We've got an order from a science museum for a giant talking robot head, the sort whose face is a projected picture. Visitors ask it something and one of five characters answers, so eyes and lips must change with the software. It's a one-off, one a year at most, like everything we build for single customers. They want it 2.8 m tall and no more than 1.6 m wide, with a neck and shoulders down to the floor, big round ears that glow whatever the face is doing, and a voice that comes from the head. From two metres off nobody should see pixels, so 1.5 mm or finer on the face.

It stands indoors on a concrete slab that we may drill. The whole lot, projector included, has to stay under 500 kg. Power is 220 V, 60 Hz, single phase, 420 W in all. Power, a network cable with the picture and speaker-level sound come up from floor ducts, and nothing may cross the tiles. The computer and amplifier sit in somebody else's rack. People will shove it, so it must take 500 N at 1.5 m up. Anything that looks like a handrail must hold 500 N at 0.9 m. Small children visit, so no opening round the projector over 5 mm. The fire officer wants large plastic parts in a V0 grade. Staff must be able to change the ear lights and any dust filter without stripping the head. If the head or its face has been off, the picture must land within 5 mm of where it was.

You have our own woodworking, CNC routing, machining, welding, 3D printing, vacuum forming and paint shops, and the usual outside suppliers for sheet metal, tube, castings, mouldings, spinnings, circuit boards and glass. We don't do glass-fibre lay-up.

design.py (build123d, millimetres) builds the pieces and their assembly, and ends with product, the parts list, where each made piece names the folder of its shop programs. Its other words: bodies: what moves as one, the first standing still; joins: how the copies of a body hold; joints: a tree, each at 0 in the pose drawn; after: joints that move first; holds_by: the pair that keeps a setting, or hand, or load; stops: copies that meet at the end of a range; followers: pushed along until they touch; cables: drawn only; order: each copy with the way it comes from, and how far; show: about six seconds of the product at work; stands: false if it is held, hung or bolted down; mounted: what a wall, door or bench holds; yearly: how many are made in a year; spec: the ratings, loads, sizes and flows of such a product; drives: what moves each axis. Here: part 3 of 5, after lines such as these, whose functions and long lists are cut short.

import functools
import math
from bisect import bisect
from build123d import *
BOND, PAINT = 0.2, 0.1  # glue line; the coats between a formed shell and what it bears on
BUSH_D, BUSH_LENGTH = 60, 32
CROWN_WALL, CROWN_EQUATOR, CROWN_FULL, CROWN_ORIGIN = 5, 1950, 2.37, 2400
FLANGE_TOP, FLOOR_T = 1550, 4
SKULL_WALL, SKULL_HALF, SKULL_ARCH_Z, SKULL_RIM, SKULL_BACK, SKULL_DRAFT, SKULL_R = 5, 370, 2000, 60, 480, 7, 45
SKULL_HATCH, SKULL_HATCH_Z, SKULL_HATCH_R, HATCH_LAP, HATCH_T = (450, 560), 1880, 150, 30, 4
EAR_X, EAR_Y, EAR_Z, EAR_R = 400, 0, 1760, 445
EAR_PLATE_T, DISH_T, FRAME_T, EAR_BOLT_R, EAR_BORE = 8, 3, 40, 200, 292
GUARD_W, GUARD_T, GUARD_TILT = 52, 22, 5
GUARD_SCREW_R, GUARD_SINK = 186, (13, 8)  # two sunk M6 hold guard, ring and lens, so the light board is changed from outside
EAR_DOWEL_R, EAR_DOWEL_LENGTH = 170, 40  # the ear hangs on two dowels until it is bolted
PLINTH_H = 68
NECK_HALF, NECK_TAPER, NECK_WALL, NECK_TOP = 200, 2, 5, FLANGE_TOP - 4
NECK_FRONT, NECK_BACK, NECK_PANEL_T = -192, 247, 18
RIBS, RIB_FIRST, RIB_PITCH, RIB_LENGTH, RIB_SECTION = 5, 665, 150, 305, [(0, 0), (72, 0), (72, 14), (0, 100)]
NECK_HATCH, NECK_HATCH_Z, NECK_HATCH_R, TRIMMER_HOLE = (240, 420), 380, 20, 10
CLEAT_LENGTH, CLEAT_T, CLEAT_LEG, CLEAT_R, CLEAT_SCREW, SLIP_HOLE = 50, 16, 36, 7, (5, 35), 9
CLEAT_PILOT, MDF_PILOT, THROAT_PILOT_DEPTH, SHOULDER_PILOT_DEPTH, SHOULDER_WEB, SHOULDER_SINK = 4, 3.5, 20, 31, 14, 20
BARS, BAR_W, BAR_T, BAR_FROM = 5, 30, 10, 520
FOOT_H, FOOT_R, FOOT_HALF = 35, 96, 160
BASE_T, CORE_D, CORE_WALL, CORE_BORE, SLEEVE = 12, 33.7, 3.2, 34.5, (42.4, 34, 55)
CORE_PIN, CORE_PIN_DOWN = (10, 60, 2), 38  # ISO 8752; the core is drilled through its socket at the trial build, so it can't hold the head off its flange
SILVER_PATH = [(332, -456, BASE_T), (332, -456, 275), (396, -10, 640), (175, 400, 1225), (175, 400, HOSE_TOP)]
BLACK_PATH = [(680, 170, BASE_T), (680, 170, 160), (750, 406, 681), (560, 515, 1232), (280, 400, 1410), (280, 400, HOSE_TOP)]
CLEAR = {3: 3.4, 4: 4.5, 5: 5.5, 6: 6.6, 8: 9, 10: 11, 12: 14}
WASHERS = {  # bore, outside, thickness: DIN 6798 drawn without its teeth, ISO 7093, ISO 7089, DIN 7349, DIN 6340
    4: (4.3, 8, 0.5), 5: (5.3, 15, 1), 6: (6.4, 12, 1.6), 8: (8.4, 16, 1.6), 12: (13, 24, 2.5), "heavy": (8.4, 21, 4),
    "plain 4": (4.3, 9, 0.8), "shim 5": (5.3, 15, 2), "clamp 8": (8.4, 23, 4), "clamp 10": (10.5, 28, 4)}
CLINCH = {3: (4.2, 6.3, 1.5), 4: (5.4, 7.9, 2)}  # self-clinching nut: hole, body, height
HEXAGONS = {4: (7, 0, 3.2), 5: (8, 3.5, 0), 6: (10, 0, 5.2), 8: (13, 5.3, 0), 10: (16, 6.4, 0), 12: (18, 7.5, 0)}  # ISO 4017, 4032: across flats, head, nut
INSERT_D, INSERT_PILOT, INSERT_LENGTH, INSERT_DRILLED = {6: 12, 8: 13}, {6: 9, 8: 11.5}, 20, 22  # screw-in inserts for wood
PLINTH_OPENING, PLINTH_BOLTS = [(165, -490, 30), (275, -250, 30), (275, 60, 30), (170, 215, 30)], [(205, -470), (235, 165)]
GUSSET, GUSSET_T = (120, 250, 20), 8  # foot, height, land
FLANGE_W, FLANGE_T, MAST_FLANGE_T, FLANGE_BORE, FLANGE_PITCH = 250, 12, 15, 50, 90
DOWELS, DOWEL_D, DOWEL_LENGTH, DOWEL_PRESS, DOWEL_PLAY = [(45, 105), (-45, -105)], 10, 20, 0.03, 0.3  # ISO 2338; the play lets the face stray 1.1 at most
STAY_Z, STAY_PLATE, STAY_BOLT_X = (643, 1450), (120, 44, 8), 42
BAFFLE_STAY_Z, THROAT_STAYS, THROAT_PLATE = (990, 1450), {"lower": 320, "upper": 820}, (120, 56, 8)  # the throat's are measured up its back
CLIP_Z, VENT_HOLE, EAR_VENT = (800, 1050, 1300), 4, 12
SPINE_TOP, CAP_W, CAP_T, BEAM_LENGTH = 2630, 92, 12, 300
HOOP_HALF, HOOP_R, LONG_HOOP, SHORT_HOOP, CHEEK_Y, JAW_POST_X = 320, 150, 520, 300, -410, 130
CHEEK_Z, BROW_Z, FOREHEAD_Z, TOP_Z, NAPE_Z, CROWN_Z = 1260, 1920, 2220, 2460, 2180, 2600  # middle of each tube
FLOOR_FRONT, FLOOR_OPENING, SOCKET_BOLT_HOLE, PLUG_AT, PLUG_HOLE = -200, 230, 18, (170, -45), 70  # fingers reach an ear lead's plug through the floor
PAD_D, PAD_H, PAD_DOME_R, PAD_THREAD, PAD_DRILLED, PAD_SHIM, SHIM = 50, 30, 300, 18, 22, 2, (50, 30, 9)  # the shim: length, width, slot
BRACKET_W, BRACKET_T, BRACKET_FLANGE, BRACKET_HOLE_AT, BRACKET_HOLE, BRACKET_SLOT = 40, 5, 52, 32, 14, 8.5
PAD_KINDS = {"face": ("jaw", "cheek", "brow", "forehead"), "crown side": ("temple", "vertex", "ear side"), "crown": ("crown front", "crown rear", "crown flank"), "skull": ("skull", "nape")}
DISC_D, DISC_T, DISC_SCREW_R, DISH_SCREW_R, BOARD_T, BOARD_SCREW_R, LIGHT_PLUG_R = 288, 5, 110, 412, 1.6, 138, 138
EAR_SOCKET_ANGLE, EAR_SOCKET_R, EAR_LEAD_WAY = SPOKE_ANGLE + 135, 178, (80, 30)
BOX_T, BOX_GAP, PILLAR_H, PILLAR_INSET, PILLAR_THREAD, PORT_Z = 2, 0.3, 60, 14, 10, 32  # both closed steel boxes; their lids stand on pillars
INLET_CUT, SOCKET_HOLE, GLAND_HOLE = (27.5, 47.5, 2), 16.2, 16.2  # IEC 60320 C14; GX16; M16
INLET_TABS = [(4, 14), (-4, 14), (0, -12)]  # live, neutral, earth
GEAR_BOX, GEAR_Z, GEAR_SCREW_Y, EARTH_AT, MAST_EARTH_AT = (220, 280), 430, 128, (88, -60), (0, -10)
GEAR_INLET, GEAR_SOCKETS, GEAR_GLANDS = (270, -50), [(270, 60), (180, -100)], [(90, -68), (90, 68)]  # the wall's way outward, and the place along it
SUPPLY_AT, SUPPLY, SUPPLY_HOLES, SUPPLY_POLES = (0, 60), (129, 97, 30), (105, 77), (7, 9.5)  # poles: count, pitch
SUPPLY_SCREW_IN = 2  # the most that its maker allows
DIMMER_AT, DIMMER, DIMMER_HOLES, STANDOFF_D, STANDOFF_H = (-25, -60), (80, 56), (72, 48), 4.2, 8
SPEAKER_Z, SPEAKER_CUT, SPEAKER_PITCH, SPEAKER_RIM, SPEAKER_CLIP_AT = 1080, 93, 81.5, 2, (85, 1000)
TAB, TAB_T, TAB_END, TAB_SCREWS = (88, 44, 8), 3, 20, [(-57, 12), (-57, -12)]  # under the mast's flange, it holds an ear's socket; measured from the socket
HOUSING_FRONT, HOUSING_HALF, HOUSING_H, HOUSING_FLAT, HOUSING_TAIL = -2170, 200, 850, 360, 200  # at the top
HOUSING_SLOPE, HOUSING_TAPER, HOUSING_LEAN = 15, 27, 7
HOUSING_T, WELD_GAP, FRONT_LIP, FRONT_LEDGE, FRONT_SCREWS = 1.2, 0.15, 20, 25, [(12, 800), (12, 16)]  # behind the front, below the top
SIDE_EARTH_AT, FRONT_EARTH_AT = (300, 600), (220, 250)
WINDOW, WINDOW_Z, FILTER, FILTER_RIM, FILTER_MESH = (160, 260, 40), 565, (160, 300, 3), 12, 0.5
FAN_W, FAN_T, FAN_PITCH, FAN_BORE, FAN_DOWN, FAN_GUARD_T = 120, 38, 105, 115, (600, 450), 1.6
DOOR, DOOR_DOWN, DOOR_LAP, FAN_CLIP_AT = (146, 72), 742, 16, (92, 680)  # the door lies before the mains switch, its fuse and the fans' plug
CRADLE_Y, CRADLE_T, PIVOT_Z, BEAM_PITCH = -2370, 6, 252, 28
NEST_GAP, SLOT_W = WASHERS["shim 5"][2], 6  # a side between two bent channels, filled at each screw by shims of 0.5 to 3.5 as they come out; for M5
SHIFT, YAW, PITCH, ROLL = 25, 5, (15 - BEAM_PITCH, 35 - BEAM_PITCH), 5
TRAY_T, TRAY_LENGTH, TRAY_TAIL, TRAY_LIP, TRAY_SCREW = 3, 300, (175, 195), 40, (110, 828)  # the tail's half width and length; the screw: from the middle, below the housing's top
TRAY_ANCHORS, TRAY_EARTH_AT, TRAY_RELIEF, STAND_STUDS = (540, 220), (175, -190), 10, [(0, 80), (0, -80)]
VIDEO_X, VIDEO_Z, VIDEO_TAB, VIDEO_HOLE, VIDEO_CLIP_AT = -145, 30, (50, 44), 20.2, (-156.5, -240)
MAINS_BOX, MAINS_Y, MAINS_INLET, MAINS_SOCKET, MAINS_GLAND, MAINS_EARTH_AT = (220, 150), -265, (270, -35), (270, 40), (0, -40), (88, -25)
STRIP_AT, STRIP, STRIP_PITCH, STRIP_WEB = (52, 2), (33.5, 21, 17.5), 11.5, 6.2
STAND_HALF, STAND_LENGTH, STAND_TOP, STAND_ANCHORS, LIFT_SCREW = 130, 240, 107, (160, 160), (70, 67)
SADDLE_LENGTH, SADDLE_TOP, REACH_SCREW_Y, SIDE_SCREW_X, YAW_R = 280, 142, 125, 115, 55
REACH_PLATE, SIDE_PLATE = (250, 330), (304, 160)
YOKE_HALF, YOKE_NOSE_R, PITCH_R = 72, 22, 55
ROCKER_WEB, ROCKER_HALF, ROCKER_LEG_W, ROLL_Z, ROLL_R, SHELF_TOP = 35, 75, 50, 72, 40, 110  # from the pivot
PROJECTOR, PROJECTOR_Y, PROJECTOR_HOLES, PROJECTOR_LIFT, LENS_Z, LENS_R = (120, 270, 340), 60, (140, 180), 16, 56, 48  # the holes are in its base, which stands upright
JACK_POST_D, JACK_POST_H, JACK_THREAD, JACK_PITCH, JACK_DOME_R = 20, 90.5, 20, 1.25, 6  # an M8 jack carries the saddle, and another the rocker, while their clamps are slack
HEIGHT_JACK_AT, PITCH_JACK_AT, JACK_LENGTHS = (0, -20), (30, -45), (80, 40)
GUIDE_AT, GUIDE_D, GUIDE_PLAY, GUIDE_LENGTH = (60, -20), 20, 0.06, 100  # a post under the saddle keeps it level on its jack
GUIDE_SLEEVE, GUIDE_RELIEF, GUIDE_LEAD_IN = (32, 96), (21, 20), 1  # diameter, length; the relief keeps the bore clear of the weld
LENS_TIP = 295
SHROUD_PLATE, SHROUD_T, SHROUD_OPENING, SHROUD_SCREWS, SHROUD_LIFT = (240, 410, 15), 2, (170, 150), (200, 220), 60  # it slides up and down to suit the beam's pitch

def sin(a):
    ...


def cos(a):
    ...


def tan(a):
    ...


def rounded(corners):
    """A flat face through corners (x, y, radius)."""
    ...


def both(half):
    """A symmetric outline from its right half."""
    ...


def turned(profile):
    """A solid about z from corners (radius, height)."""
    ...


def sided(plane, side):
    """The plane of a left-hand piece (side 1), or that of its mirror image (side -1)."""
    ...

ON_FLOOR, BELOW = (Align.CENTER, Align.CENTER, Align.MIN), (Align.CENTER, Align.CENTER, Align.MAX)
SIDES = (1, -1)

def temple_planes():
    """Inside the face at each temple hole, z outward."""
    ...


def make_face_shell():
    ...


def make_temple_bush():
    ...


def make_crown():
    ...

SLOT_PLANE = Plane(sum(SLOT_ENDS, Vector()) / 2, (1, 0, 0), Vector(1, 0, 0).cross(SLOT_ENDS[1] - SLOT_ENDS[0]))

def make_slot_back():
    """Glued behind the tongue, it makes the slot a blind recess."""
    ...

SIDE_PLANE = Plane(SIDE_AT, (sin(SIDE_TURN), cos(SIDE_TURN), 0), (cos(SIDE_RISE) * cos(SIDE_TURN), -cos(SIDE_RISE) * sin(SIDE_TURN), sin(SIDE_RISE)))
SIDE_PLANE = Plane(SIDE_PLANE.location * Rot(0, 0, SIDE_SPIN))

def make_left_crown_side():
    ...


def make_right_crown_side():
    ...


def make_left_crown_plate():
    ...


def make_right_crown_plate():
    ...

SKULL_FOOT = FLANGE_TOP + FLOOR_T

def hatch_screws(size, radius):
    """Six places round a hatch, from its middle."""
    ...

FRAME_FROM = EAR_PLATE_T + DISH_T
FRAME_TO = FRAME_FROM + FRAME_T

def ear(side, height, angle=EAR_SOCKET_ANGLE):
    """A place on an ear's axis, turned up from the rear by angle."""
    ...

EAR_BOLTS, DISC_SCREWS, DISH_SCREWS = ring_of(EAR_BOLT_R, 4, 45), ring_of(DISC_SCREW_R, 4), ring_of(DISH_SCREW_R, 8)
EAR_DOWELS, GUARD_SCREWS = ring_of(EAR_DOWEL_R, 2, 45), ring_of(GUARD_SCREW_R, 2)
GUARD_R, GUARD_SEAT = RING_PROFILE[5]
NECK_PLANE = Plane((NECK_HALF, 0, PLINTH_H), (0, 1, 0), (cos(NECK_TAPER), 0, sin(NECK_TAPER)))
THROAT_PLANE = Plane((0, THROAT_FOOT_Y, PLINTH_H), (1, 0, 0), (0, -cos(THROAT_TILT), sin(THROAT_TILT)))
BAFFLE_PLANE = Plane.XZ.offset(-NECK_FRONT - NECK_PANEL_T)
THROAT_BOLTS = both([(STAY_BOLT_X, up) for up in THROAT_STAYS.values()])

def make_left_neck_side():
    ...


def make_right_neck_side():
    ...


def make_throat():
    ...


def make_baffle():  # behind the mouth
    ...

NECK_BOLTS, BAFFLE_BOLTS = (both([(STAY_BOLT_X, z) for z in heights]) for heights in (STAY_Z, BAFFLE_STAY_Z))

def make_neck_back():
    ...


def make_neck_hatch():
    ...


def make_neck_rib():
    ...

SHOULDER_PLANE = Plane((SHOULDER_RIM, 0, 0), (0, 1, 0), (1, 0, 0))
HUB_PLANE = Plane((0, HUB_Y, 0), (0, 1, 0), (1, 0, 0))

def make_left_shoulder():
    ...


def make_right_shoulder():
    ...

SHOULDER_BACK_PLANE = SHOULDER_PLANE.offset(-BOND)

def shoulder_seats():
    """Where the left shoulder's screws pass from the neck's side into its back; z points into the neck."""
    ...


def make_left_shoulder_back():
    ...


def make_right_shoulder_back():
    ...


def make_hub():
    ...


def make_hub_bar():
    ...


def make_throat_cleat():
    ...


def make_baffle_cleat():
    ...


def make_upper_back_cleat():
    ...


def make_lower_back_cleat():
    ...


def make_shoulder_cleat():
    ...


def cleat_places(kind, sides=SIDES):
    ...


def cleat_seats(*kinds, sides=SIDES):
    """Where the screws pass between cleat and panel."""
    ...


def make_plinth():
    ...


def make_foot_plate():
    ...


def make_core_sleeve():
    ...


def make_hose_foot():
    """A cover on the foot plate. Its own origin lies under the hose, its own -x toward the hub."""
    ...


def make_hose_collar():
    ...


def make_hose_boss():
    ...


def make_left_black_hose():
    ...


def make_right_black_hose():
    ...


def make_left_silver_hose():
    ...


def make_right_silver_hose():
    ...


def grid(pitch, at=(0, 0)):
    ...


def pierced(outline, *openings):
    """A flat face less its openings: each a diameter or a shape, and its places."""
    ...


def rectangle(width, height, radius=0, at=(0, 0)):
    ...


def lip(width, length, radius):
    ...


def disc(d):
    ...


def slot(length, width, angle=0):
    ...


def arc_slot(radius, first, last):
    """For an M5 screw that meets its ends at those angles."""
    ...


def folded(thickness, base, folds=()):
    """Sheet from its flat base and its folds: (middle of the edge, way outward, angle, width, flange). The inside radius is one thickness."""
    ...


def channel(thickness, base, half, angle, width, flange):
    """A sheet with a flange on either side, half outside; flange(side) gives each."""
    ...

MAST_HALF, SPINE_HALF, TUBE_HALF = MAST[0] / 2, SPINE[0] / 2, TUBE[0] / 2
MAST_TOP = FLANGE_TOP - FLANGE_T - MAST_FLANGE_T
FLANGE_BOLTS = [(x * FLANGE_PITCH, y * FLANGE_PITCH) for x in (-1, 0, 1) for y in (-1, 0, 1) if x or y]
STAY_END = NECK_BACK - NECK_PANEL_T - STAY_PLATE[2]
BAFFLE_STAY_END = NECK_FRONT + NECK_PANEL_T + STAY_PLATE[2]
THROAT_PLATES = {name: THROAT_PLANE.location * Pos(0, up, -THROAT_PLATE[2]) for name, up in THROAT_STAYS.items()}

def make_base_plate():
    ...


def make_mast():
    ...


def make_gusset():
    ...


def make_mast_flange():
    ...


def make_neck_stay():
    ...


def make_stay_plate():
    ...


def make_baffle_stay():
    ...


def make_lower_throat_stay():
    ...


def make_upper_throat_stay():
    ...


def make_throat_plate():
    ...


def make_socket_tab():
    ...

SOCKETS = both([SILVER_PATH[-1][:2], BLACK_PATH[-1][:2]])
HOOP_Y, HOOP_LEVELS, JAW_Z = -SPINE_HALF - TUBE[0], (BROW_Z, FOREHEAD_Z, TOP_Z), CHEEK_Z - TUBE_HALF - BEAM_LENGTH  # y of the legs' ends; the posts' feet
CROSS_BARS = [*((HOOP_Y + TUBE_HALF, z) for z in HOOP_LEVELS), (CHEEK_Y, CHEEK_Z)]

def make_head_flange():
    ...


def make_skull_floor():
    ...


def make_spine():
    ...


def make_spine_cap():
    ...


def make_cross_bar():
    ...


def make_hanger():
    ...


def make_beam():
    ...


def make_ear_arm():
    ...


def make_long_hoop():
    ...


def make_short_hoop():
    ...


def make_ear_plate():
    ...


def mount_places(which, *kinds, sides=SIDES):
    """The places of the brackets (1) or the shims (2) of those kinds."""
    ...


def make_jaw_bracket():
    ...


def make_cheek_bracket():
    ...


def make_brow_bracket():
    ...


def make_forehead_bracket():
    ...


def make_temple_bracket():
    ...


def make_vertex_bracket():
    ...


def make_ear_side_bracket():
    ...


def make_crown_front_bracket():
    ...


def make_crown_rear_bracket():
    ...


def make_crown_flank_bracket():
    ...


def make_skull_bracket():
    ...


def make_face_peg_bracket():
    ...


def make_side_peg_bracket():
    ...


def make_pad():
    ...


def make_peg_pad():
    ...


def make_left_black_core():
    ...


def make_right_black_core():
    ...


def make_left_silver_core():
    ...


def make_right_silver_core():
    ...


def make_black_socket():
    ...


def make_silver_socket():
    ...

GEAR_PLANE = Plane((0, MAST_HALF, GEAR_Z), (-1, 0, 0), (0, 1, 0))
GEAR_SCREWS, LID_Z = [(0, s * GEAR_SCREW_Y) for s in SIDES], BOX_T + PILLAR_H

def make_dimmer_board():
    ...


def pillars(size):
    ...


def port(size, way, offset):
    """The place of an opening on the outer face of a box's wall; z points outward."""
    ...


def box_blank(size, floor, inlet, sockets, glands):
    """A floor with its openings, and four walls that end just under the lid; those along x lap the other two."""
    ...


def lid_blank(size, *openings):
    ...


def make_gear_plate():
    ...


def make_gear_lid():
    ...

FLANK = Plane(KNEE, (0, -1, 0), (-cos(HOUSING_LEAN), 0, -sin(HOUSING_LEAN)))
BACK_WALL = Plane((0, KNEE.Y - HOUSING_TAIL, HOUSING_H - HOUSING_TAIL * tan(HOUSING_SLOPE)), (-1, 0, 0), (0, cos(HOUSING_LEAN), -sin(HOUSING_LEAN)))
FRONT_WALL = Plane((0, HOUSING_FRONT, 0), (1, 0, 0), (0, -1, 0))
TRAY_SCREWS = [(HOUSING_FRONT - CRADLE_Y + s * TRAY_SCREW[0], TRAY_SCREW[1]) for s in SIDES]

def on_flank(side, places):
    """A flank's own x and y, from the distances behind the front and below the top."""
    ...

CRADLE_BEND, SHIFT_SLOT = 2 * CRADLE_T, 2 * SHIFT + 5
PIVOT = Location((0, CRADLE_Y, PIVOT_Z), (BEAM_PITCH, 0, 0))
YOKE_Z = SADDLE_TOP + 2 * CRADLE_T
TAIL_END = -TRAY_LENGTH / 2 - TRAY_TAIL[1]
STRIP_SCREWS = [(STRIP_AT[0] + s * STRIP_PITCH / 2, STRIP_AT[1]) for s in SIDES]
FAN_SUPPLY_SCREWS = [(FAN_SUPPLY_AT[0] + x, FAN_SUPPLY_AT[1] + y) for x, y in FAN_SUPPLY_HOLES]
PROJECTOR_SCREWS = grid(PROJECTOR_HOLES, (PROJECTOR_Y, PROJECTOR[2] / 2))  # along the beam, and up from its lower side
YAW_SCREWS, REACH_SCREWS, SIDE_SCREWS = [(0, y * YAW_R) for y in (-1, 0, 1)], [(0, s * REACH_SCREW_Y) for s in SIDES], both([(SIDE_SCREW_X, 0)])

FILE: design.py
def tray_blank():
    """Its flanges lean as the housing does, which seats itself on them; an anchor stands beside each of the housing's screws."""
    bend = 2 * TRAY_T
    half = HOUSING_HALF + (HOUSING_H - bend) * tan(HOUSING_LEAN) - (HOUSING_T + bend) / cos(HOUSING_LEAN)
    level = FLANK.to_local_coords(Vector(half, 0, bend)).Y
    outline = rounded(both([(TRAY_TAIL[0], TAIL_END, 0), (half, -TRAY_LENGTH / 2, 0), (half, TRAY_LENGTH / 2, 0)]))
    under_box = lambda points: [(x, MAINS_Y + y) for x, y in points]
    flange = lambda side: pierced(lip(TRAY_LENGTH, TRAY_LIP, 5), (CLINCH[4][0], both([(TRAY_SCREW[0], -TRAY_SCREW[1] - level)])))
    floor = pierced(outline, (CLEAR[8], grid(STAND_ANCHORS) + grid(TRAY_ANCHORS)), (6, STAND_STUDS), (TRAY_RELIEF, under_box(FAN_SUPPLY_SCREWS)),
                    (slot(STRIP_PITCH + TRAY_RELIEF, TRAY_RELIEF), under_box([STRIP_AT])),
                    (4, [*under_box([*pillars(MAINS_BOX), MAINS_EARTH_AT]), TRAY_EARTH_AT, VIDEO_CLIP_AT]))
    thickness, base, folds = channel(TRAY_T, floor, half + bend, 90 + HOUSING_LEAN, TRAY_LENGTH, flange)
    return thickness, base, [*folds, ((VIDEO_X, TAIL_END), 270, 90, VIDEO_TAB[0], pierced(lip(*VIDEO_TAB, 8), (VIDEO_HOLE, [(0, VIDEO_Z - bend)])))]


def make_tray():
    return folded(*tray_blank())


def mains_box_blank():
    floor = (CLEAR[4], [MAINS_EARTH_AT]), (CLEAR[3], FAN_SUPPLY_SCREWS), (CLINCH[3][0], STRIP_SCREWS)
    return box_blank(MAINS_BOX, floor, MAINS_INLET, [MAINS_SOCKET], [MAINS_GLAND])


def make_mains_box():
    return folded(*mains_box_blank())


def make_mains_lid():
    return folded(*lid_blank(MAINS_BOX))


def stand_blank():
    foot = TRAY_T + CRADLE_BEND
    flange = lambda side: pierced(lip(STAND_LENGTH, STAND_TOP - foot, 10), (slot(SHIFT_SLOT, SLOT_W, 90), both([(LIFT_SCREW[0], LIFT_SCREW[1] - foot)])))
    base = pierced(rectangle(2 * (STAND_HALF - CRADLE_BEND), STAND_LENGTH), (CLEAR[8], [*grid(STAND_ANCHORS), HEIGHT_JACK_AT, GUIDE_AT]), (CLEAR[6], STAND_STUDS))
    return channel(CRADLE_T, base, STAND_HALF, 90, STAND_LENGTH, flange)


def make_stand():
    return folded(*stand_blank())


def saddle_blank():
    half, drop = STAND_HALF - CRADLE_T - NEST_GAP, SADDLE_TOP - CRADLE_BEND - LIFT_SCREW[1]
    flange = lambda side: pierced(lip(SADDLE_LENGTH, drop + 20, 10), (5, both([(LIFT_SCREW[0], drop)])))
    return channel(CRADLE_T, pierced(rectangle(2 * (half - CRADLE_BEND), SADDLE_LENGTH), (5, REACH_SCREWS)), half, -90, SADDLE_LENGTH, flange)


def make_saddle():
    return folded(*saddle_blank())


def reach_plate_blank():
    return CRADLE_T, pierced(rectangle(*REACH_PLATE, 40), (slot(SHIFT_SLOT, SLOT_W, 90), REACH_SCREWS), (5, SIDE_SCREWS))


def make_reach_plate():
    return folded(*reach_plate_blank())


def side_plate_blank():
    return CRADLE_T, pierced(rectangle(*SIDE_PLATE, 40), (slot(SHIFT_SLOT, SLOT_W), SIDE_SCREWS), (5, YAW_SCREWS))


def make_side_plate():
    return folded(*side_plate_blank())


def yoke_blank():
    rise = PIVOT_Z - YOKE_Z - CRADLE_BEND
    outline = rounded(both([(YOKE_HALF, 0, 0), (YOKE_HALF, 35, 10), (YOKE_NOSE_R, rise + YOKE_NOSE_R, 15)]))
    cheek = lambda side: pierced(outline, (CLEAR[5], [(0, rise)]), (arc_slot(PITCH_R, *sorted(270 - side * (BEAM_PITCH + a) for a in PITCH)), [(0, rise)]))
    base = pierced(rectangle(2 * (YOKE_HALF - CRADLE_BEND), 2 * YOKE_HALF), (CLEAR[5], [(0, 0)]), (CLEAR[8], [PITCH_JACK_AT]),
                   *((arc_slot(YAW_R, a - YAW, a + YAW), [(0, 0)]) for a in (90, 270)))
    return channel(CRADLE_T, base, YOKE_HALF, 90, 2 * YOKE_HALF, cheek)


def make_yoke():
    return folded(*yoke_blank())


def rocker_blank():
    half, pivot, roll = YOKE_HALF - CRADLE_T - NEST_GAP, ROCKER_WEB - CRADLE_T, ROLL_Z - ROCKER_WEB - CRADLE_BEND
    width, length = 2 * (half - CRADLE_BEND), 2 * (ROCKER_HALF - CRADLE_BEND)
    leg = lambda side: pierced(lip(ROCKER_LEG_W, pivot + PITCH_R + 13, 15), (5, [(0, pivot), (0, pivot + PITCH_R)]))
    neck = math.ceil(width / 2 - CRADLE_T) + 2
    web = rounded(both([(neck, -length / 2, 0), (neck, -ROCKER_LEG_W / 2, 0), (width / 2, -ROCKER_LEG_W / 2, 0), (width / 2, ROCKER_LEG_W / 2, 0), (neck, ROCKER_LEG_W / 2, 0), (neck, length / 2, 0)]))
    thickness, base, folds = channel(CRADLE_T, web, half, -90, ROCKER_LEG_W, leg)
    end = pierced(lip(2 * neck, roll + 18, 6), (5, [(x * ROLL_R, roll) for x in (-1, 0, 1)]))
    return thickness, base, folds + [((0, s * length / 2), 90 * s, 90, 2 * neck, end) for s in SIDES]


def make_rocker():
    return folded(*rocker_blank())


def shelf_blank():
    """Its upright takes the projector by the four threads in its base."""
    drop, length, width = SHELF_TOP - CRADLE_BEND - ROLL_Z, 2 * (ROCKER_HALF - CRADLE_T + NEST_GAP), PROJECTOR[0] - 2 * CRADLE_T
    end_w, root = width - CRADLE_T, length - 2 * CRADLE_T
    end = pierced(lip(end_w, drop + 17, 6), (CLEAR[5], [(0, drop)]), *((arc_slot(ROLL_R, a - ROLL, a + ROLL), [(0, drop)]) for a in (0, 180)))
    holes = [(y, z + PROJECTOR_LIFT - CRADLE_T) for y, z in PROJECTOR_SCREWS]
    (front, top), (rear, low) = holes[0], holes[-1]
    outline = [(-root / 2, 0, 0), (root / 2, 0, 0), (root / 2, 15, 0), (front + 15, low - 15, 15), (front + 15, top + 15, 15), (rear - 15, top + 15, 15), (-root / 2, 15, 0)]
    upright = pierced(rounded(outline), (CLEAR[4], holes), (rectangle(PROJECTOR_HOLES[0] - 50, PROJECTOR_HOLES[1] - 20, 20), [(PROJECTOR_Y, (top + low) / 2)]))
    return CRADLE_T, rectangle(width, length), [*(((0, s * length / 2), 90 * s, -90, end_w, end) for s in SIDES), ((-width / 2, 0), 180, 90, root, upright)]


def make_shelf():
    return folded(*shelf_blank())


def make_jack_post():
    with BuildPart() as part:
        Cylinder(JACK_POST_D / 2, JACK_POST_H, align=ON_FLOOR)
        Cylinder(8 / 2, JACK_POST_H, align=ON_FLOOR, mode=Mode.SUBTRACT)
        Cylinder(CLEAR[8] / 2, JACK_POST_H - JACK_THREAD, align=ON_FLOOR, mode=Mode.SUBTRACT)
    return part.part


def make_guide_sleeve():
    with BuildPart() as part:
        Cylinder(GUIDE_SLEEVE[0] / 2, GUIDE_SLEEVE[1], align=ON_FLOOR)
        Cylinder(GUIDE_RELIEF[0] / 2, GUIDE_RELIEF[1], align=ON_FLOOR, mode=Mode.SUBTRACT)
        with Locations((0, 0, GUIDE_SLEEVE[1])):
            CounterSinkHole(GUIDE_D / 2, GUIDE_D / 2 + GUIDE_LEAD_IN, counter_sink_angle=90)
    return part.part


def make_guide_post():
    """It hangs from the saddle; 44 of it stay in the sleeve at the top of the lift."""
    with BuildPart() as part:
        Cylinder((GUIDE_D - GUIDE_PLAY) / 2, GUIDE_LENGTH, align=ON_FLOOR)
    return part.part


def pitch_jack_z(pitch):
    """The height of the dome's centre that holds the rocker at that pitch."""
    return PIVOT_Z + (ROCKER_WEB - JACK_DOME_R + PITCH_JACK_AT[1] * sin(BEAM_PITCH + pitch)) / cos(BEAM_PITCH + pitch)


# ---- Bought parts

@functools.cache
def make_bolt(d, length):
    with BuildPart() as part:
        with BuildSketch():
            RegularPolygon(HEXAGONS[d][0] / 2, 6, major_radius=False)
        extrude(amount=HEXAGONS[d][1])
        Cylinder(d / 2, length, align=BELOW)
    return part.part


def make_jack(length):
    """Its origin is the centre of its dome."""
    with BuildPart() as part:
        Sphere(JACK_DOME_R, arc_size1=0, align=ON_FLOOR)
        with Locations((0, 0, -HEXAGONS[8][1])):
            add(make_bolt(8, length))
    return part.part


@functools.cache
def make_nut(d):
    with BuildPart() as part:
        with BuildSketch():
            RegularPolygon(HEXAGONS[d][0] / 2, 6, major_radius=False)
            Circle(d / 2, mode=Mode.SUBTRACT)
        extrude(amount=HEXAGONS[d][2])
    return part.part


@functools.cache
def make_clinch_nut(d):
    hole, body, height = CLINCH[d]
    with BuildPart() as part:
        add(turned([(d / 2, -0.9), (hole / 2, -0.9), (hole / 2, 0), (body / 2, 0), (body / 2, height), (d / 2, height)]))
    return part.part


@functools.cache
def make_washer(d):
    bore, outside, thickness = WASHERS[d]
    return folded(thickness, pierced(disc(outside), (bore, [(0, 0)])))


@functools.cache
def make_screw(d, length, head, height, top):
    """A round head, of diameter top at its crown, with a hexagon socket."""
    with BuildPart() as part:
        add(turned([(0, -length), (d / 2, -length), (d / 2, 0), (head / 2, 0), (head / 2, 0.3 * height), (top / 2, height), (0, height)]))
        with BuildSketch(Plane.XY.offset(height)):
            RegularPolygon(0.32 * d, 6, major_radius=False)
        extrude(amount=-0.6 * height, mode=Mode.SUBTRACT)
    return part.part


def make_button_screw(d, length):
    return make_screw(d, length, {3: 5.7, 4: 7.6}[d], 0.55 * d, d)

@functools.cache
def make_tapping_screw():
    with BuildPart() as part:
        add(turned([(0, -16), (0.4, -16), (2.1, -12.6), (2.1, 0), (4, 0), (4, 2), (2.6, 3.5), (0, 3.5)]))
        with Locations((0, 0, 3.5)):
            for angle in (0, 90):
                Box(4.4, 0.9, 4, rotation=(0, 0, angle), mode=Mode.SUBTRACT)
    return part.part


@functools.cache
def make_washer_screw():
    d, length = CLEAT_SCREW
    with BuildPart() as part:
        add(turned([(0, -length), (0.5, -length), (d / 2, 4 - length), (d / 2, 0), (7.5, 0), (7.5, 1.2), (4.8, 1.2), (4.8, 3.4), (3, 4.8), (0, 4.8)]))
        with Locations((0, 0, 4.8)):
            for angle in (0, 90):
                Box(5, 1, 5, rotation=(0, 0, angle), mode=Mode.SUBTRACT)
    return part.part


@functools.cache
def make_rod(d, length, bore=0):
    with BuildPart() as part:
        Cylinder(d / 2, length, align=ON_FLOOR)
        if bore:
            Cylinder(bore / 2, length, align=ON_FLOOR, mode=Mode.SUBTRACT)
    return part.part


def make_dowel(length):
    with BuildPart() as part:
        Cylinder(DOWEL_D / 2, length, align=ON_FLOOR)
        chamfer(part.edges().filter_by(GeomType.CIRCLE), 1)
    return part.part


def make_spring_pin():
    d, length, wall = CORE_PIN
    with BuildPart() as part:
        with Locations((0, 0, -length / 2)):
            Cylinder(d / 2, length)
            chamfer(part.edges().filter_by(GeomType.CIRCLE), 2.2, wall / 2)
            Cylinder(d / 2 - wall, length, mode=Mode.SUBTRACT)
        with Locations((0, -d / 2, -length / 2)):
            Box(1.2, d, length, mode=Mode.SUBTRACT)
    return part.part


@functools.cache
def make_wood_insert(d):
    with BuildPart() as part:
        Cylinder(INSERT_D[d] / 2, INSERT_LENGTH, align=BELOW)
        Cylinder(d / 2, INSERT_LENGTH, align=BELOW, mode=Mode.SUBTRACT)
    return part.part


def make_eye_bolt():  # DIN 580
    with BuildPart() as part:
        add(turned([(0, -20.5), (6, -20.5), (6, 0), (15, 0), (15, 4.5), (3.5, 10), (0, 10)]))
        with Locations(Location((0, 0, 26), (90, 0, 0))):
            Torus(21, 6)
    return part.part


@functools.cache
def make_pad_shim():
    """It slides onto the bolt from its own +x."""
    length, width, gap = SHIM
    return folded(PAD_SHIM, pierced(rectangle(length, width, 3, at=((length - width) / 2, 0)), (slot(width + gap, gap), [(-width / 2, 0)])))


@functools.cache
def make_gland():
    with BuildPart() as part:
        add(turned([(5, -8), (8, -8), (8, 0), (7.6, 0), (7.6, 5.5), (10.6, 5.5), (10.6, 19), (7.6, 25), (5, 25)]))
        add(make_panel_nut(10, 19, 3.5))
    return part.part


@functools.cache
def make_pillar():
    with BuildPart() as part:
        with BuildSketch():
            RegularPolygon(HEXAGONS[4][0] / 2, 6, major_radius=False)
        extrude(amount=PILLAR_H)
        with Locations((0, 0, 0), (0, 0, PILLAR_H - PILLAR_THREAD)):
            Cylinder(4 / 2, PILLAR_THREAD, align=ON_FLOOR, mode=Mode.SUBTRACT)
    return part.part


CLIP_BAND = 1.2


def clipped(d):
    """From a P-clip's screw to the middle of its lead, which runs along y."""
    return Pos(8 + d / 2, 0, CLIP_BAND + d / 2)


@functools.cache
def make_clip(d):
    x, _, z = clipped(d).position
    with BuildPart() as part:
        with BuildSketch(Plane.XZ):
            add(rounded([(-5, 0, 0), (x, 0, 0), (x, 2 * CLIP_BAND, 0), (-5, 2 * CLIP_BAND, 0)]))
            with Locations((x, z)):
                Circle(d / 2 + CLIP_BAND)
                Circle(d / 2, mode=Mode.SUBTRACT)
        extrude(amount=5, both=True)
        Cylinder(4.4 / 2, 10, mode=Mode.SUBTRACT)
    return part.part


def make_power_supply(size, holes, poles):
    length, width, height = size
    with BuildPart() as part:
        Box(length, width, height, align=ON_FLOOR)
        with Locations((length / 2 - 8, 0, height)), GridLocations(1, poles[1], 1, poles[0]):
            Box(16, poles[1] - 1.5, 13, align=BELOW, mode=Mode.SUBTRACT)  # terminals
        with Locations((-8, 0, height)), GridLocations(8, 1, length // 8 - 4, 1):
            Box(3, width - 20, 2, align=BELOW, mode=Mode.SUBTRACT)  # vents
        with Locations(*holes):
            Cylinder(3 / 2, 4, align=ON_FLOOR, mode=Mode.SUBTRACT)
    return part.part


def make_mains_inlet():
    width, height, radius = INLET_CUT
    with BuildPart() as part:
        extrude(rectangle(31, 51.5, radius), 3)
        extrude(rectangle(width - 0.4, height - 0.4, radius + 0.3), -24)
        with Locations((0, -13.5, 3)):
            Box(24.6, 16.6, 16.5, align=BELOW, mode=Mode.SUBTRACT)
        with Locations((0, 14, 3)):
            Box(17.6, 12.6, 2, align=ON_FLOOR)  # rocker
        with Locations(*[(x, y, -24) for x, y in INLET_TABS]):
            Box(0.8, 4.8, 8, align=BELOW)
        with BuildSketch(Plane.XZ):
            for s in SIDES:  # snaps, behind a panel of 2
                add(rounded([(s * (width / 2 - 0.5), -2.1, 0), (s * (width / 2 + 0.7), -2.1, 0), (s * (width / 2 - 0.5), -9, 0)]))
        extrude(amount=4, both=True)
    return part.part


def make_signal_socket():
    with BuildPart() as part:
        add(turned([(0, -12), (4.8, -12), (4.8, -7.5), (8, -7.5), (8, -2.5), (9.5, -2.5), (9.5, 0), (8, 0), (8, 11.5), (6.6, 11.5), (6.6, 1), (0, 1)]))
    return part.part


def make_signal_plug():
    """As it sits in its socket."""
    with BuildPart() as part:
        add(turned([(0, 1), (6.45, 1), (6.45, 11.5), (8, 11.5), (8, 5.2), (9.5, 5.2), (9.5, 14.5), (8.5, 14.5), (8.5, 30), (6, 32), (6, 40), (0, 40)]))
    return part.part


def make_panel_nut(d, flats, height):
    with BuildPart() as part:
        with BuildSketch():
            RegularPolygon(flats / 2, 6, major_radius=False)
            Circle(d / 2, mode=Mode.SUBTRACT)
        extrude(amount=height)
    return part.part


def make_video_socket():
    """An RJ45 jack at each end."""
    with BuildPart() as part:
        add(turned([(0, -24), (10, -24), (10, -3), (13, -3), (13, 0), (10, 0), (10, 14), (0, 14)]))
        with Locations((0, 0, -24), (0, 0, 14)):
            Box(11.9, 8.4, 28, mode=Mode.SUBTRACT)
    return part.part


def make_loudspeaker():
    with BuildPart() as part:
        extrude(pierced(rectangle(102, 102, 14), (4.5, grid((SPEAKER_PITCH, SPEAKER_PITCH)))), SPEAKER_RIM)
        add(turned([(0, 0), (45.9, 0), (33, -21), (30, -21), (30, -37), (0, -37)]))
        with Locations((-3, -29, -21), (3, -29, -21)):
            Box(2.4, 16, 0.5, align=BELOW)  # tags
        add(turned([(0, SPEAKER_RIM), (42, SPEAKER_RIM), (14, -16), (0, -11)]), mode=Mode.SUBTRACT)
    return part.part


def make_terminal_strip():
    with BuildPart() as part:
        Box(*STRIP, align=ON_FLOOR)
        with GridLocations(STRIP_PITCH, 1, 2, 1):
            Cylinder(3.6 / 2, STRIP[2], align=ON_FLOOR, mode=Mode.SUBTRACT)
            with Locations((0, 0, STRIP_WEB)):
                Cylinder(6.2 / 2, STRIP[2], align=ON_FLOOR, mode=Mode.SUBTRACT)
    return part.part


def make_fan_frame():
    with BuildPart() as part:
        extrude(pierced(rectangle(FAN_W, FAN_W, 6), (FAN_BORE, [(0, 0)]), (4.3, grid((FAN_PITCH, FAN_PITCH)))), FAN_T)
        Cylinder(32, 5, align=ON_FLOOR)
        Cylinder(27, FAN_T - 8, align=ON_FLOOR)  # stator
        with PolarLocations(45, 3):
            Box(28, 6, 5, align=ON_FLOOR)
    return part.part


def make_fan_rotor():
    with BuildPart() as part:
        add(turned([(27.1, 5.1), (32, 5.1), (32, FAN_T - 3), (0, FAN_T - 3), (0, FAN_T - 7.9), (27.1, FAN_T - 7.9)]))
        with PolarLocations(43, 5), Locations((0, 0, 21)):
            Box(24, 30, 1.5, rotation=(40, 0, 0))
    return part.part


def make_fan_guard():
    with BuildSketch() as sketch:
        for radius in range(58, 10, -9):
            Circle(radius + 0.8)
            Circle(radius - 0.8, mode=Mode.SUBTRACT)
        for angle in (45, -45):
            Rectangle(FAN_PITCH * math.sqrt(2), 3, rotation=angle)
        with GridLocations(FAN_PITCH, FAN_PITCH, 2, 2):
            Circle(5)
            Circle(CLEAR[4] / 2, mode=Mode.SUBTRACT)
    return folded(FAN_GUARD_T, sketch.face())


def make_filter():
    width, height, thickness = FILTER
    with BuildPart() as part:
        extrude(rectangle(width, height, 6), thickness)
        extrude(rectangle(width - 2 * FILTER_RIM, height - 2 * FILTER_RIM), thickness - FILTER_MESH, mode=Mode.SUBTRACT)
    return part.part


def make_projector():
    """On its side; its own y is the beam, and its base looks along -x."""
    width, length, height = PROJECTOR
    front = PROJECTOR_Y + length / 2
    with BuildPart() as part:
        with Locations((0, PROJECTOR_Y)):
            Box(width, length, height, align=ON_FLOOR)
        fillet(part.edges().filter_by(Axis.X), 20)
        with Locations(Plane((0, 0, LENS_Z), z_dir=(0, 1, 0))):
            add(turned([(0, front), (LENS_R, front), (LENS_R, LENS_TIP), (LENS_R - 3, LENS_TIP), (LENS_R - 8, LENS_TIP - 10), (0, LENS_TIP - 2)]))
        with Locations((0, PROJECTOR_Y, height)), GridLocations(1, 14, 1, 15):
            Box(width - 30, 6, 6, mode=Mode.SUBTRACT)  # vents
        with Locations(*[Location((-width / 2, y, z), (0, 90, 0)) for y, z in PROJECTOR_SCREWS]):
            Cylinder(4 / 2, 8, align=ON_FLOOR, mode=Mode.SUBTRACT)
    return part.part


# ---- Places

FLIP = Rot(180, 0, 0)
NECK_REAR = Plane((0, NECK_BACK, 0), (-1, 0, 0), (0, 1, 0))
NECK_HATCH_PLANE = Plane((0, NECK_BACK, NECK_HATCH_Z), (-1, 0, 0), (0, 1, 0))
SKULL_HATCH_PLANE = Plane((0, SKULL_BACK, SKULL_HATCH_Z), (-1, 0, 0), (0, 1, 0))
SPEAKER_PLANE = Plane((0, NECK_FRONT, SPEAKER_Z), (1, 0, 0), (0, -1, 0))
FAN_PLANES = [Plane(BACK_WALL.location * Pos(0, -down, HOUSING_T)) for down in FAN_DOWN]
CRADLE, GEAR, MAINS = Pos(0, CRADLE_Y, 0), GEAR_PLANE.location, Pos(0, CRADLE_Y + MAINS_Y, TRAY_T)
PROJECTOR_PLACE = PIVOT * Pos(0, 0, SHELF_TOP + PROJECTOR_LIFT)
VIDEO_PLACE = CRADLE * Location((VIDEO_X, TAIL_END - 2 * TRAY_T, VIDEO_Z), (-90, 0, 0))
DOOR_PLACE, FAN_CLIP_STUD = (BACK_WALL.location * Pos(x, -down) for x, down in ((0, DOOR_DOWN), FAN_CLIP_AT))
HEIGHT_JACK, PITCH_JACK = CRADLE * Pos(*HEIGHT_JACK_AT, SADDLE_TOP - CRADLE_T - JACK_DOME_R), CRADLE * Pos(*PITCH_JACK_AT, pitch_jack_z(0))
SHROUD_PLACE = Plane((0, HOUSING_FRONT, WINDOW_Z), (-1, 0, 0), (0, 1, 0)).location
SHROUD_AXIS = SHROUD_PLACE * Location((0, 0, SHROUD_T), (-BEAM_PITCH, 0, 0))
FOOT_PLACES = [Location((s * BLACK_PATH[0][0], BLACK_PATH[0][1], 0), 90 - 90 * s) for s in SIDES]
TAB_PLACES = [Location((s * PLUG_AT[0], PLUG_AT[1], MAST_TOP - TAB_T), 90 - 90 * s) for s in SIDES]


def on(place, points, height=0):
    """Places on a plane, at that height above it."""
    return [place * Pos(x, y, height) for x, y in points] if isinstance(place, Location) else on(place.location, points, height)


def along(start, way):
    """The place of a level tube."""
    return Plane(start, Vector(way).cross(Vector(0, 0, 1)), way).location


def washed(places, d):
    """The same places on top of their washers."""
    return [place * Pos(0, 0, WASHERS[d][2]) for place in places]


def on_ears(points, height):
    return [place for side in SIDES for place in on(ear(side, height), points)]


def inside(place, wall=BOX_T):
    """The same place on the other face of its wall."""
    return place * Pos(0, 0, -wall) * FLIP


INLETS = [box * port(size, *at) * Rot(0, 0, 90) for box, size, at in ((GEAR, GEAR_BOX, GEAR_INLET), (MAINS, MAINS_BOX, MAINS_INLET))]
GLANDS = [*(GEAR * port(GEAR_BOX, *at) for at in GEAR_GLANDS), MAINS * port(MAINS_BOX, *MAINS_GLAND)]
SPEAKER_SOCKETS = [GEAR * port(GEAR_BOX, *at) * Pos(0, 0, -BOX_T) for at in GEAR_SOCKETS]
FAN_SOCKET = MAINS * port(MAINS_BOX, *MAINS_SOCKET) * Pos(0, 0, -BOX_T)
EAR_SOCKETS = [place * FLIP for place in on_ears([(EAR_SOCKET_R, 0)], FRAME_FROM)]
PILLAR_FEET = on(GEAR, pillars(GEAR_BOX)) + on(MAINS, pillars(MAINS_BOX))
MAST_CLIPS = [Plane((s * MAST_HALF, 0, z), (0, 1, 0), (s, 0, 0)).location for s in SIDES for z in CLIP_Z]
VIDEO_CLIP, FAN_CLIP = CRADLE * Pos(*VIDEO_CLIP_AT, TRAY_T), FAN_CLIP_STUD * Pos(0, 0, HOUSING_T)
SPEAKER_CLIP = BAFFLE_PLANE.location * Pos(*SPEAKER_CLIP_AT) * FLIP
EARTH_STUDS = on(GEAR, [EARTH_AT]) + on(MAINS, [MAINS_EARTH_AT], -TRAY_T) + on(CRADLE, [TRAY_EARTH_AT]) + on(FLANK, on_flank(1, [SIDE_EARTH_AT])) + on(FRONT_WALL, [FRONT_EARTH_AT])
EARTH_SEATS = [place * Pos(0, 0, sheet) for place, sheet in zip(EARTH_STUDS, (BOX_T, TRAY_T + BOX_T, TRAY_T, HOUSING_T, HOUSING_T))]
MAST_EARTH = GEAR * Pos(*MAST_EARTH_AT, BOX_T)
PLINTH_SEATS = on(Plane.XY, both(PLINTH_BOLTS), PLINTH_H)
NECK_SEATS = on(NECK_REAR, NECK_BOLTS) + on(BAFFLE_PLANE, BAFFLE_BOLTS, NECK_PANEL_T) + [place * FLIP for place in on(THROAT_PLANE, THROAT_BOLTS, -THROAT_PLATE[2])]
CLEAT_SEATS = [place * Pos(0, 0, CLEAT_T) for place in cleat_seats("throat")] + [inside(place, NECK_PANEL_T) for place in cleat_seats("baffle", "upper back", "lower back")]
SHOULDER_SEATS = [sided(plane, side).offset(PAINT + NECK_WALL).location for side in SIDES for plane in shoulder_seats()]
GUARD_SEATS = [place for side in SIDES for place in on(ear(side, FRAME_TO, GUARD_TILT), GUARD_SCREWS, GUARD_SEAT + GUARD_T - GUARD_SINK[1])]
SHROUD_SEATS = on(SHROUD_PLACE, grid(SHROUD_SCREWS), SHROUD_T)
FLANGE_SEATS, SOCKET_SEATS = on(Plane.XY, FLANGE_BOLTS, FLANGE_TOP), on(Plane.XY, SOCKETS, SKULL_FOOT)
EAR_SEATS, DISC_SEATS = ([place * FLIP for place in on_ears(points, height)] for points, height in ((EAR_BOLTS, 0), (DISC_SCREWS, EAR_PLATE_T)))
CLAMP_SEATS = on(CRADLE, REACH_SCREWS, SADDLE_TOP + CRADLE_T) + on(CRADLE, SIDE_SCREWS, YOKE_Z) + on(CRADLE, YAW_SCREWS, YOKE_Z + CRADLE_T)
CHANNEL_SEATS = [Plane((s * STAND_HALF, CRADLE_Y + y * LIFT_SCREW[0], LIFT_SCREW[1]), z_dir=(s, 0, 0)).location for s in SIDES for y in SIDES]
CHANNEL_SEATS += [PIVOT * Plane((s * YOKE_HALF, 0, -r), z_dir=(s, 0, 0)).location for s in SIDES for r in (0, PITCH_R)]
CHANNEL_SEATS += [PIVOT * Plane((x * ROLL_R, s * (ROCKER_HALF + NEST_GAP + CRADLE_T), ROLL_Z), z_dir=(0, s, 0)).location for s in SIDES for x in (-1, 0, 1)]
FAN_SEATS = [place for plane in FAN_PLANES for place in on(plane, grid((FAN_PITCH, FAN_PITCH)), FAN_T + FAN_GUARD_T)]
HOUSING_SEATS, HOUSING_NUTS = ([place for places, depth in zip((TRAY_SCREWS, FRONT_SCREWS), depths) for s in SIDES for place in on(sided(FLANK, s), on_flank(s, places), depth)]
                               for depths in ((0, -HOUSING_T), (HOUSING_T + TRAY_T, HOUSING_T)))
SHIM_PLACES = mount_places(2, *(kind for kinds in PAD_KINDS.values() for kind in kinds))
PAD_PLACES, PEG_PLACES = ([place * Pos(0, 0, PAD_SHIM) for place in places] for places in (SHIM_PLACES, mount_places(2, "face peg", "side peg")))
PAD_SEATS = [inside(place, BRACKET_T) for place in SHIM_PLACES]


if __name__ == "__main__":
    assembly = Compound(children=[
        Location() * make_base_plate(),  # Base plate-1
        Pos(0, 0, BASE_T) * make_mast(),  # Mast-1
        *[Location((0, 0, BASE_T), 90 * k) * Location((MAST_HALF, GUSSET_T / 2, 0), (90, 0, 0)) * make_gusset() for k in range(4)],  # Gusset
        Pos(0, 0, MAST_TOP) * make_mast_flange(),  # Mast flange-1
        *[along((0, MAST_HALF, z), (0, 1, 0)) * make_neck_stay() for z in STAY_Z],  # Neck stay
        *[along((0, -MAST_HALF, z), (0, -1, 0)) * make_baffle_stay() for z in BAFFLE_STAY_Z],  # Baffle stay
        *[along((0, y, z), (0, way, 0)) * make_stay_plate() for y, way, heights in ((STAY_END, 1, STAY_Z), (BAFFLE_STAY_END, -1, BAFFLE_STAY_Z)) for z in heights],  # Stay plate
        along((0, -MAST_HALF, THROAT_PLATES["lower"].position.Z), (0, -1, 0)) * make_lower_throat_stay(),  # Lower throat stay-1
        along((0, -MAST_HALF, THROAT_PLATES["upper"].position.Z), (0, -1, 0)) * make_upper_throat_stay(),  # Upper throat stay-1
        *[place * make_throat_plate() for place in THROAT_PLATES.values()],  # Throat plate
        *[place * make_foot_plate() for place in FOOT_PLACES],  # Foot plate
        *[place * make_core_sleeve() for place in on(Plane.XY, both([SILVER_PATH[0][:2]]) + both([BLACK_PATH[0][:2]]), BASE_T)],  # Core sleeve
        *[place * make_dowel(DOWEL_LENGTH) for place in on(Plane.XY, DOWELS, MAST_TOP + MAST_FLANGE_T - DOWEL_LENGTH / 2)],  # Dowel
        Location() * make_plinth(),  # Plinth-1
        *[place * make_washer("heavy") for place in PLINTH_SEATS],  # Plinth washer
        *[place * make_bolt(8, 70) for place in washed(PLINTH_SEATS, "heavy")],  # Plinth bolt
        GEAR * make_gear_plate(),  # Gear plate-1
        *[place * make_button_screw(4, 8) for place in on(GEAR, GEAR_SCREWS, BOX_T)],  # Gear plate screw
        GEAR * Pos(*SUPPLY_AT, BOX_T) * make_power_supply(SUPPLY, grid(SUPPLY_HOLES), SUPPLY_POLES),  # Power supply-1
        *[place * FLIP * make_button_screw(3, BOX_T + SUPPLY_SCREW_IN) for place in on(GEAR, grid(SUPPLY_HOLES, SUPPLY_AT)) + on(MAINS, FAN_SUPPLY_SCREWS)],  # Supply screw
        *[place * make_rod(STANDOFF_D, STANDOFF_H, bore=3) for place in on(GEAR, grid(DIMMER_HOLES, DIMMER_AT))],  # Standoff
        GEAR * Pos(*DIMMER_AT, STANDOFF_H) * make_dimmer_board(),  # Dimmer board-1
        *[place * make_button_screw(3, 6) for place in on(GEAR, grid(DIMMER_HOLES, DIMMER_AT), STANDOFF_H + BOARD_T)],  # Dimmer screw
        *[place * make_mains_inlet() for place in INLETS],  # Mains inlet
        *[place * make_gland() for place in GLANDS],  # Gland
        *[inside(place) * make_panel_nut(16, 19, 2.8) for place in GLANDS],  # Gland nut
        *[place * make_rod(4, 15) for place in EARTH_STUDS],  # Earth stud
        *[place * make_washer(4) for place in [*EARTH_SEATS, MAST_EARTH]],  # Earth washer
        washed([MAST_EARTH], 4)[0] * make_button_screw(4, 8),  # Earth screw-1
        *[place * make_nut(4) for place in washed(EARTH_SEATS, 4)],  # Earth nut
        *[place * make_signal_socket() for place in SPEAKER_SOCKETS],  # Speaker socket
        *[place * Pos(0, 0, BOX_T) * make_panel_nut(16, 18, 2) for place in SPEAKER_SOCKETS],  # Speaker socket nut
        SPEAKER_SOCKETS[1] * make_signal_plug(),  # Speaker plug-1
        *[place * make_socket_tab() for place in TAB_PLACES],  # Socket tab
        *[place * FLIP * make_button_screw(4, 12) for tab in TAB_PLACES for place in on(tab, TAB_SCREWS)],  # Tab screw
        *[place * make_signal_socket() for place in TAB_PLACES],  # Mast socket
        *[place * Pos(0, 0, TAB_T) * make_panel_nut(16, 18, 2) for place in TAB_PLACES],  # Mast socket nut
        *[place * Pos(0, 0, BOX_T) * make_pillar() for place in PILLAR_FEET],  # Pillar
        *[place * FLIP * make_button_screw(4, 8) for place in PILLAR_FEET[:4]],  # Pillar screw
        GEAR * Pos(0, 0, LID_Z) * make_gear_lid(),  # Gear lid-1
        *[place * Pos(0, 0, LID_Z + BOX_T) * make_button_screw(4, 8) for place in PILLAR_FEET],  # Lid screw
        *[place * make_clip(5) for place in [*MAST_CLIPS, FAN_CLIP, SPEAKER_CLIP]],  # Lead clip
        *[place * Pos(0, 0, 2 * CLIP_BAND) * make_button_screw(4, 8) for place in MAST_CLIPS],  # Clip screw
        sided(NECK_PLANE, 1) * make_left_neck_side(),  # Left neck side-1
        sided(NECK_PLANE, -1) * make_right_neck_side(),  # Right neck side-1
        THROAT_PLANE * make_throat(),  # Throat-1
        *[place * FLIP * make_wood_insert(8) for place in on(THROAT_PLANE, THROAT_BOLTS)],  # Throat insert
        BAFFLE_PLANE * make_baffle(),  # Baffle-1
        Plane.XZ.offset(-NECK_BACK) * make_neck_back(),  # Neck back-1
        *[Pos(0, NECK_BACK, RIB_FIRST + k * RIB_PITCH) * make_neck_rib() for k in range(RIBS)],  # Neck rib
        *[place * make_washer("heavy") for place in NECK_SEATS],  # Neck washer
        *[place * make_bolt(8, 30) for place in washed(NECK_SEATS, "heavy")],  # Neck bolt
        *[place * make_throat_cleat() for place in cleat_places("throat")],  # Throat cleat
        *[place * make_baffle_cleat() for place in cleat_places("baffle")],  # Baffle cleat
        *[place * make_upper_back_cleat() for place in cleat_places("upper back")],  # Upper back cleat
        *[place * make_lower_back_cleat() for place in cleat_places("lower back")],  # Lower back cleat
        *[place * make_washer_screw() for place in CLEAT_SEATS],  # Cleat screw
        SPEAKER_PLANE * make_loudspeaker(),  # Loudspeaker-1
        *[place * make_tapping_screw() for place in on(SPEAKER_PLANE, grid((SPEAKER_PITCH, SPEAKER_PITCH)), SPEAKER_RIM) + [SPEAKER_CLIP * Pos(0, 0, 2 * CLIP_BAND)]],  # Speaker screw
        NECK_HATCH_PLANE * make_neck_hatch(),  # Neck hatch-1
        *[place * make_tapping_screw() for place in on(NECK_HATCH_PLANE, hatch_screws(NECK_HATCH, NECK_HATCH_R), HATCH_T)],  # Neck hatch screw
        sided(SHOULDER_PLANE, 1) * make_left_shoulder(),  # Left shoulder-1
        sided(SHOULDER_PLANE, -1) * make_right_shoulder(),  # Right shoulder-1
        sided(SHOULDER_BACK_PLANE, 1) * make_left_shoulder_back(),  # Left shoulder back-1
        sided(SHOULDER_BACK_PLANE, -1) * make_right_shoulder_back(),  # Right shoulder back-1
        *[place * make_shoulder_cleat() for place in cleat_places("shoulder")],  # Shoulder cleat
        *[inside(place, SHOULDER_WEB) * make_washer_screw() for place in cleat_seats("shoulder")],  # Shoulder cleat screw
        *[place * make_washer_screw() for place in SHOULDER_SEATS],  # Shoulder screw
        *[sided(HUB_PLANE, s) * make_hub() for s in SIDES],  # Hub
        *[sided(HUB_PLANE, s).location * Rot(0, 0, 180 * (k + 0.5) / BARS) * Pos(BOND / 2, 0, BOND / 2) * make_hub_bar() for s in SIDES for k in range(BARS)],  # Hub bar
        *[place * make_hose_foot() for place in FOOT_PLACES],  # Hose foot
        *[place * make_hose_boss() for place in on(Plane.XY, both([BLACK_PATH[0][:2]]), FOOT_H)],  # Hose boss
        *[place * make_hose_collar() for place in on(Plane.XY, both([SILVER_PATH[0][:2]]), PLINTH_H)],  # Hose collar
        Location() * make_left_black_core(),  # Left black core-1
        Location() * make_right_black_core(),  # Right black core-1
        Location() * make_left_silver_core(),  # Left silver core-1
        Location() * make_right_silver_core(),  # Right silver core-1
        Location() * make_left_black_hose(),  # Left black hose-1
        Location() * make_right_black_hose(),  # Right black hose-1
        Location() * make_left_silver_hose(),  # Left silver hose-1
        Location() * make_right_silver_hose(),  # Right silver hose-1
        *[place * FLIP * make_black_socket() for place in on(Plane.XY, both([BLACK_PATH[-1][:2]]), FLANGE_TOP)],  # Black socket
        *[place * FLIP * make_silver_socket() for place in on(Plane.XY, both([SILVER_PATH[-1][:2]]), FLANGE_TOP)],  # Silver socket
        *[Plane((x, y + CORE_PIN[1] / 2, FLANGE_TOP - CORE_PIN_DOWN), (-1, 0, 0), (0, 1, 0)) * make_spring_pin() for path in (SILVER_PATH, BLACK_PATH) for x, y in both([path[-1][:2]])],  # Core pin
        *[place * make_washer("clamp 10") for place in SOCKET_SEATS],  # Socket washer
        *[place * make_bolt(10, 20) for place in washed(SOCKET_SEATS, "clamp 10")],  # Socket bolt
        Pos(0, 0, FLANGE_TOP - FLANGE_T) * make_head_flange(),  # Head flange-1
        *[place * make_washer(12) for place in FLANGE_SEATS],  # Flange washer
        *[place * make_bolt(12, 30) for place in washed(FLANGE_SEATS, 12)],  # Flange bolt
        Pos(0, 0, FLANGE_TOP) * make_skull_floor(),  # Skull floor-1
        Pos(0, 0, FLANGE_TOP) * make_spine(),  # Spine-1
        Pos(0, 0, SPINE_TOP) * make_spine_cap(),  # Spine cap-1
        Pos(0, 0, SPINE_TOP + CAP_T) * make_eye_bolt(),  # Lifting eye-1

        *[along((-HOOP_HALF - TUBE_HALF, y, z), (1, 0, 0)) * make_cross_bar() for y, z in CROSS_BARS],  # Cross bar
        *[Pos(0, HOOP_Y, z) * make_long_hoop() for z in HOOP_LEVELS[:2]],  # Long hoop
        Pos(0, HOOP_Y, TOP_Z) * make_short_hoop(),  # Short hoop-1
        *[Pos(s * HOOP_HALF, CHEEK_Y, CHEEK_Z + TUBE_HALF) * make_hanger() for s in SIDES],  # Hanger
        *[Rot(0, 0, 90 * k) * along((0, SPINE_HALF, z), (0, 1, 0)) * make_beam() for k, z in enumerate([CROWN_Z] * 4 + [NAPE_Z])],  # Beam
        *[Pos(s * JAW_POST_X, CHEEK_Y, JAW_Z) * make_beam() for s in SIDES],  # Jaw post
        *[along((s * SPINE_HALF, EAR_Y, EAR_Z), (s, 0, 0)) * make_ear_arm() for s in SIDES],  # Ear arm
        *[ear(s, 0) * make_ear_plate() for s in SIDES],  # Ear plate
        *[place * make_dowel(EAR_DOWEL_LENGTH) for place in on_ears(EAR_DOWELS, 0)],  # Ear dowel
        *[place * make_jaw_bracket() for place in mount_places(1, "jaw")],  # Jaw bracket
        *[place * make_cheek_bracket() for place in mount_places(1, "cheek")],  # Cheek bracket
        *[place * make_brow_bracket() for place in mount_places(1, "brow")],  # Brow bracket
        *[place * make_forehead_bracket() for place in mount_places(1, "forehead")],  # Forehead bracket
        *[place * make_temple_bracket() for place in mount_places(1, "temple")],  # Temple bracket
        *[place * make_vertex_bracket() for place in mount_places(1, "vertex")],  # Vertex bracket
        *[place * make_ear_side_bracket() for place in mount_places(1, "ear side")],  # Ear side bracket
        *[place * make_crown_front_bracket() for place in mount_places(1, "crown front")],  # Crown front bracket
        *[place * make_crown_rear_bracket() for place in mount_places(1, "crown rear")],  # Crown rear bracket
        *[place * make_crown_flank_bracket() for place in mount_places(1, "crown flank")],  # Crown flank bracket
        *[place * make_skull_bracket() for place in mount_places(1, "skull", "nape")],  # Skull bracket
        *[place * make_face_peg_bracket() for place in mount_places(1, "face peg")],  # Face peg bracket
        *[place * make_side_peg_bracket() for place in mount_places(1, "side peg")],  # Side peg bracket
        *[place * make_pad_shim() for place in SHIM_PLACES],  # Pad shim
        *[place * make_pad() for place in PAD_PLACES],  # Pad
        *[place * make_peg_pad() for place in PEG_PLACES],  # Peg pad
        *[place * make_washer("clamp 8") for place in PAD_SEATS],  # Pad washer
        *[place * make_bolt(8, 25) for place in washed(PAD_SEATS, "clamp 8")],  # Pad bolt
        Location() * make_face_shell(),  # Face shell-1
        *[plane * Pos(0, 0, -BUSH_LENGTH) * make_temple_bush() for plane in temple_planes()],  # Temple bush
        Pos(0, 0, CROWN_ORIGIN) * make_crown(),  # Crown-1
        Pos(0, 0, CROWN_ORIGIN) * SLOT_PLANE.location * make_slot_back(),  # Slot back-1
        sided(SIDE_PLANE, 1) * make_left_crown_side(),  # Left crown side-1
        sided(SIDE_PLANE, -1) * make_right_crown_side(),  # Right crown side-1
        sided(SIDE_PLANE, 1) * make_left_crown_plate(),  # Left crown plate-1
        sided(SIDE_PLANE, -1) * make_right_crown_plate(),  # Right crown plate-1
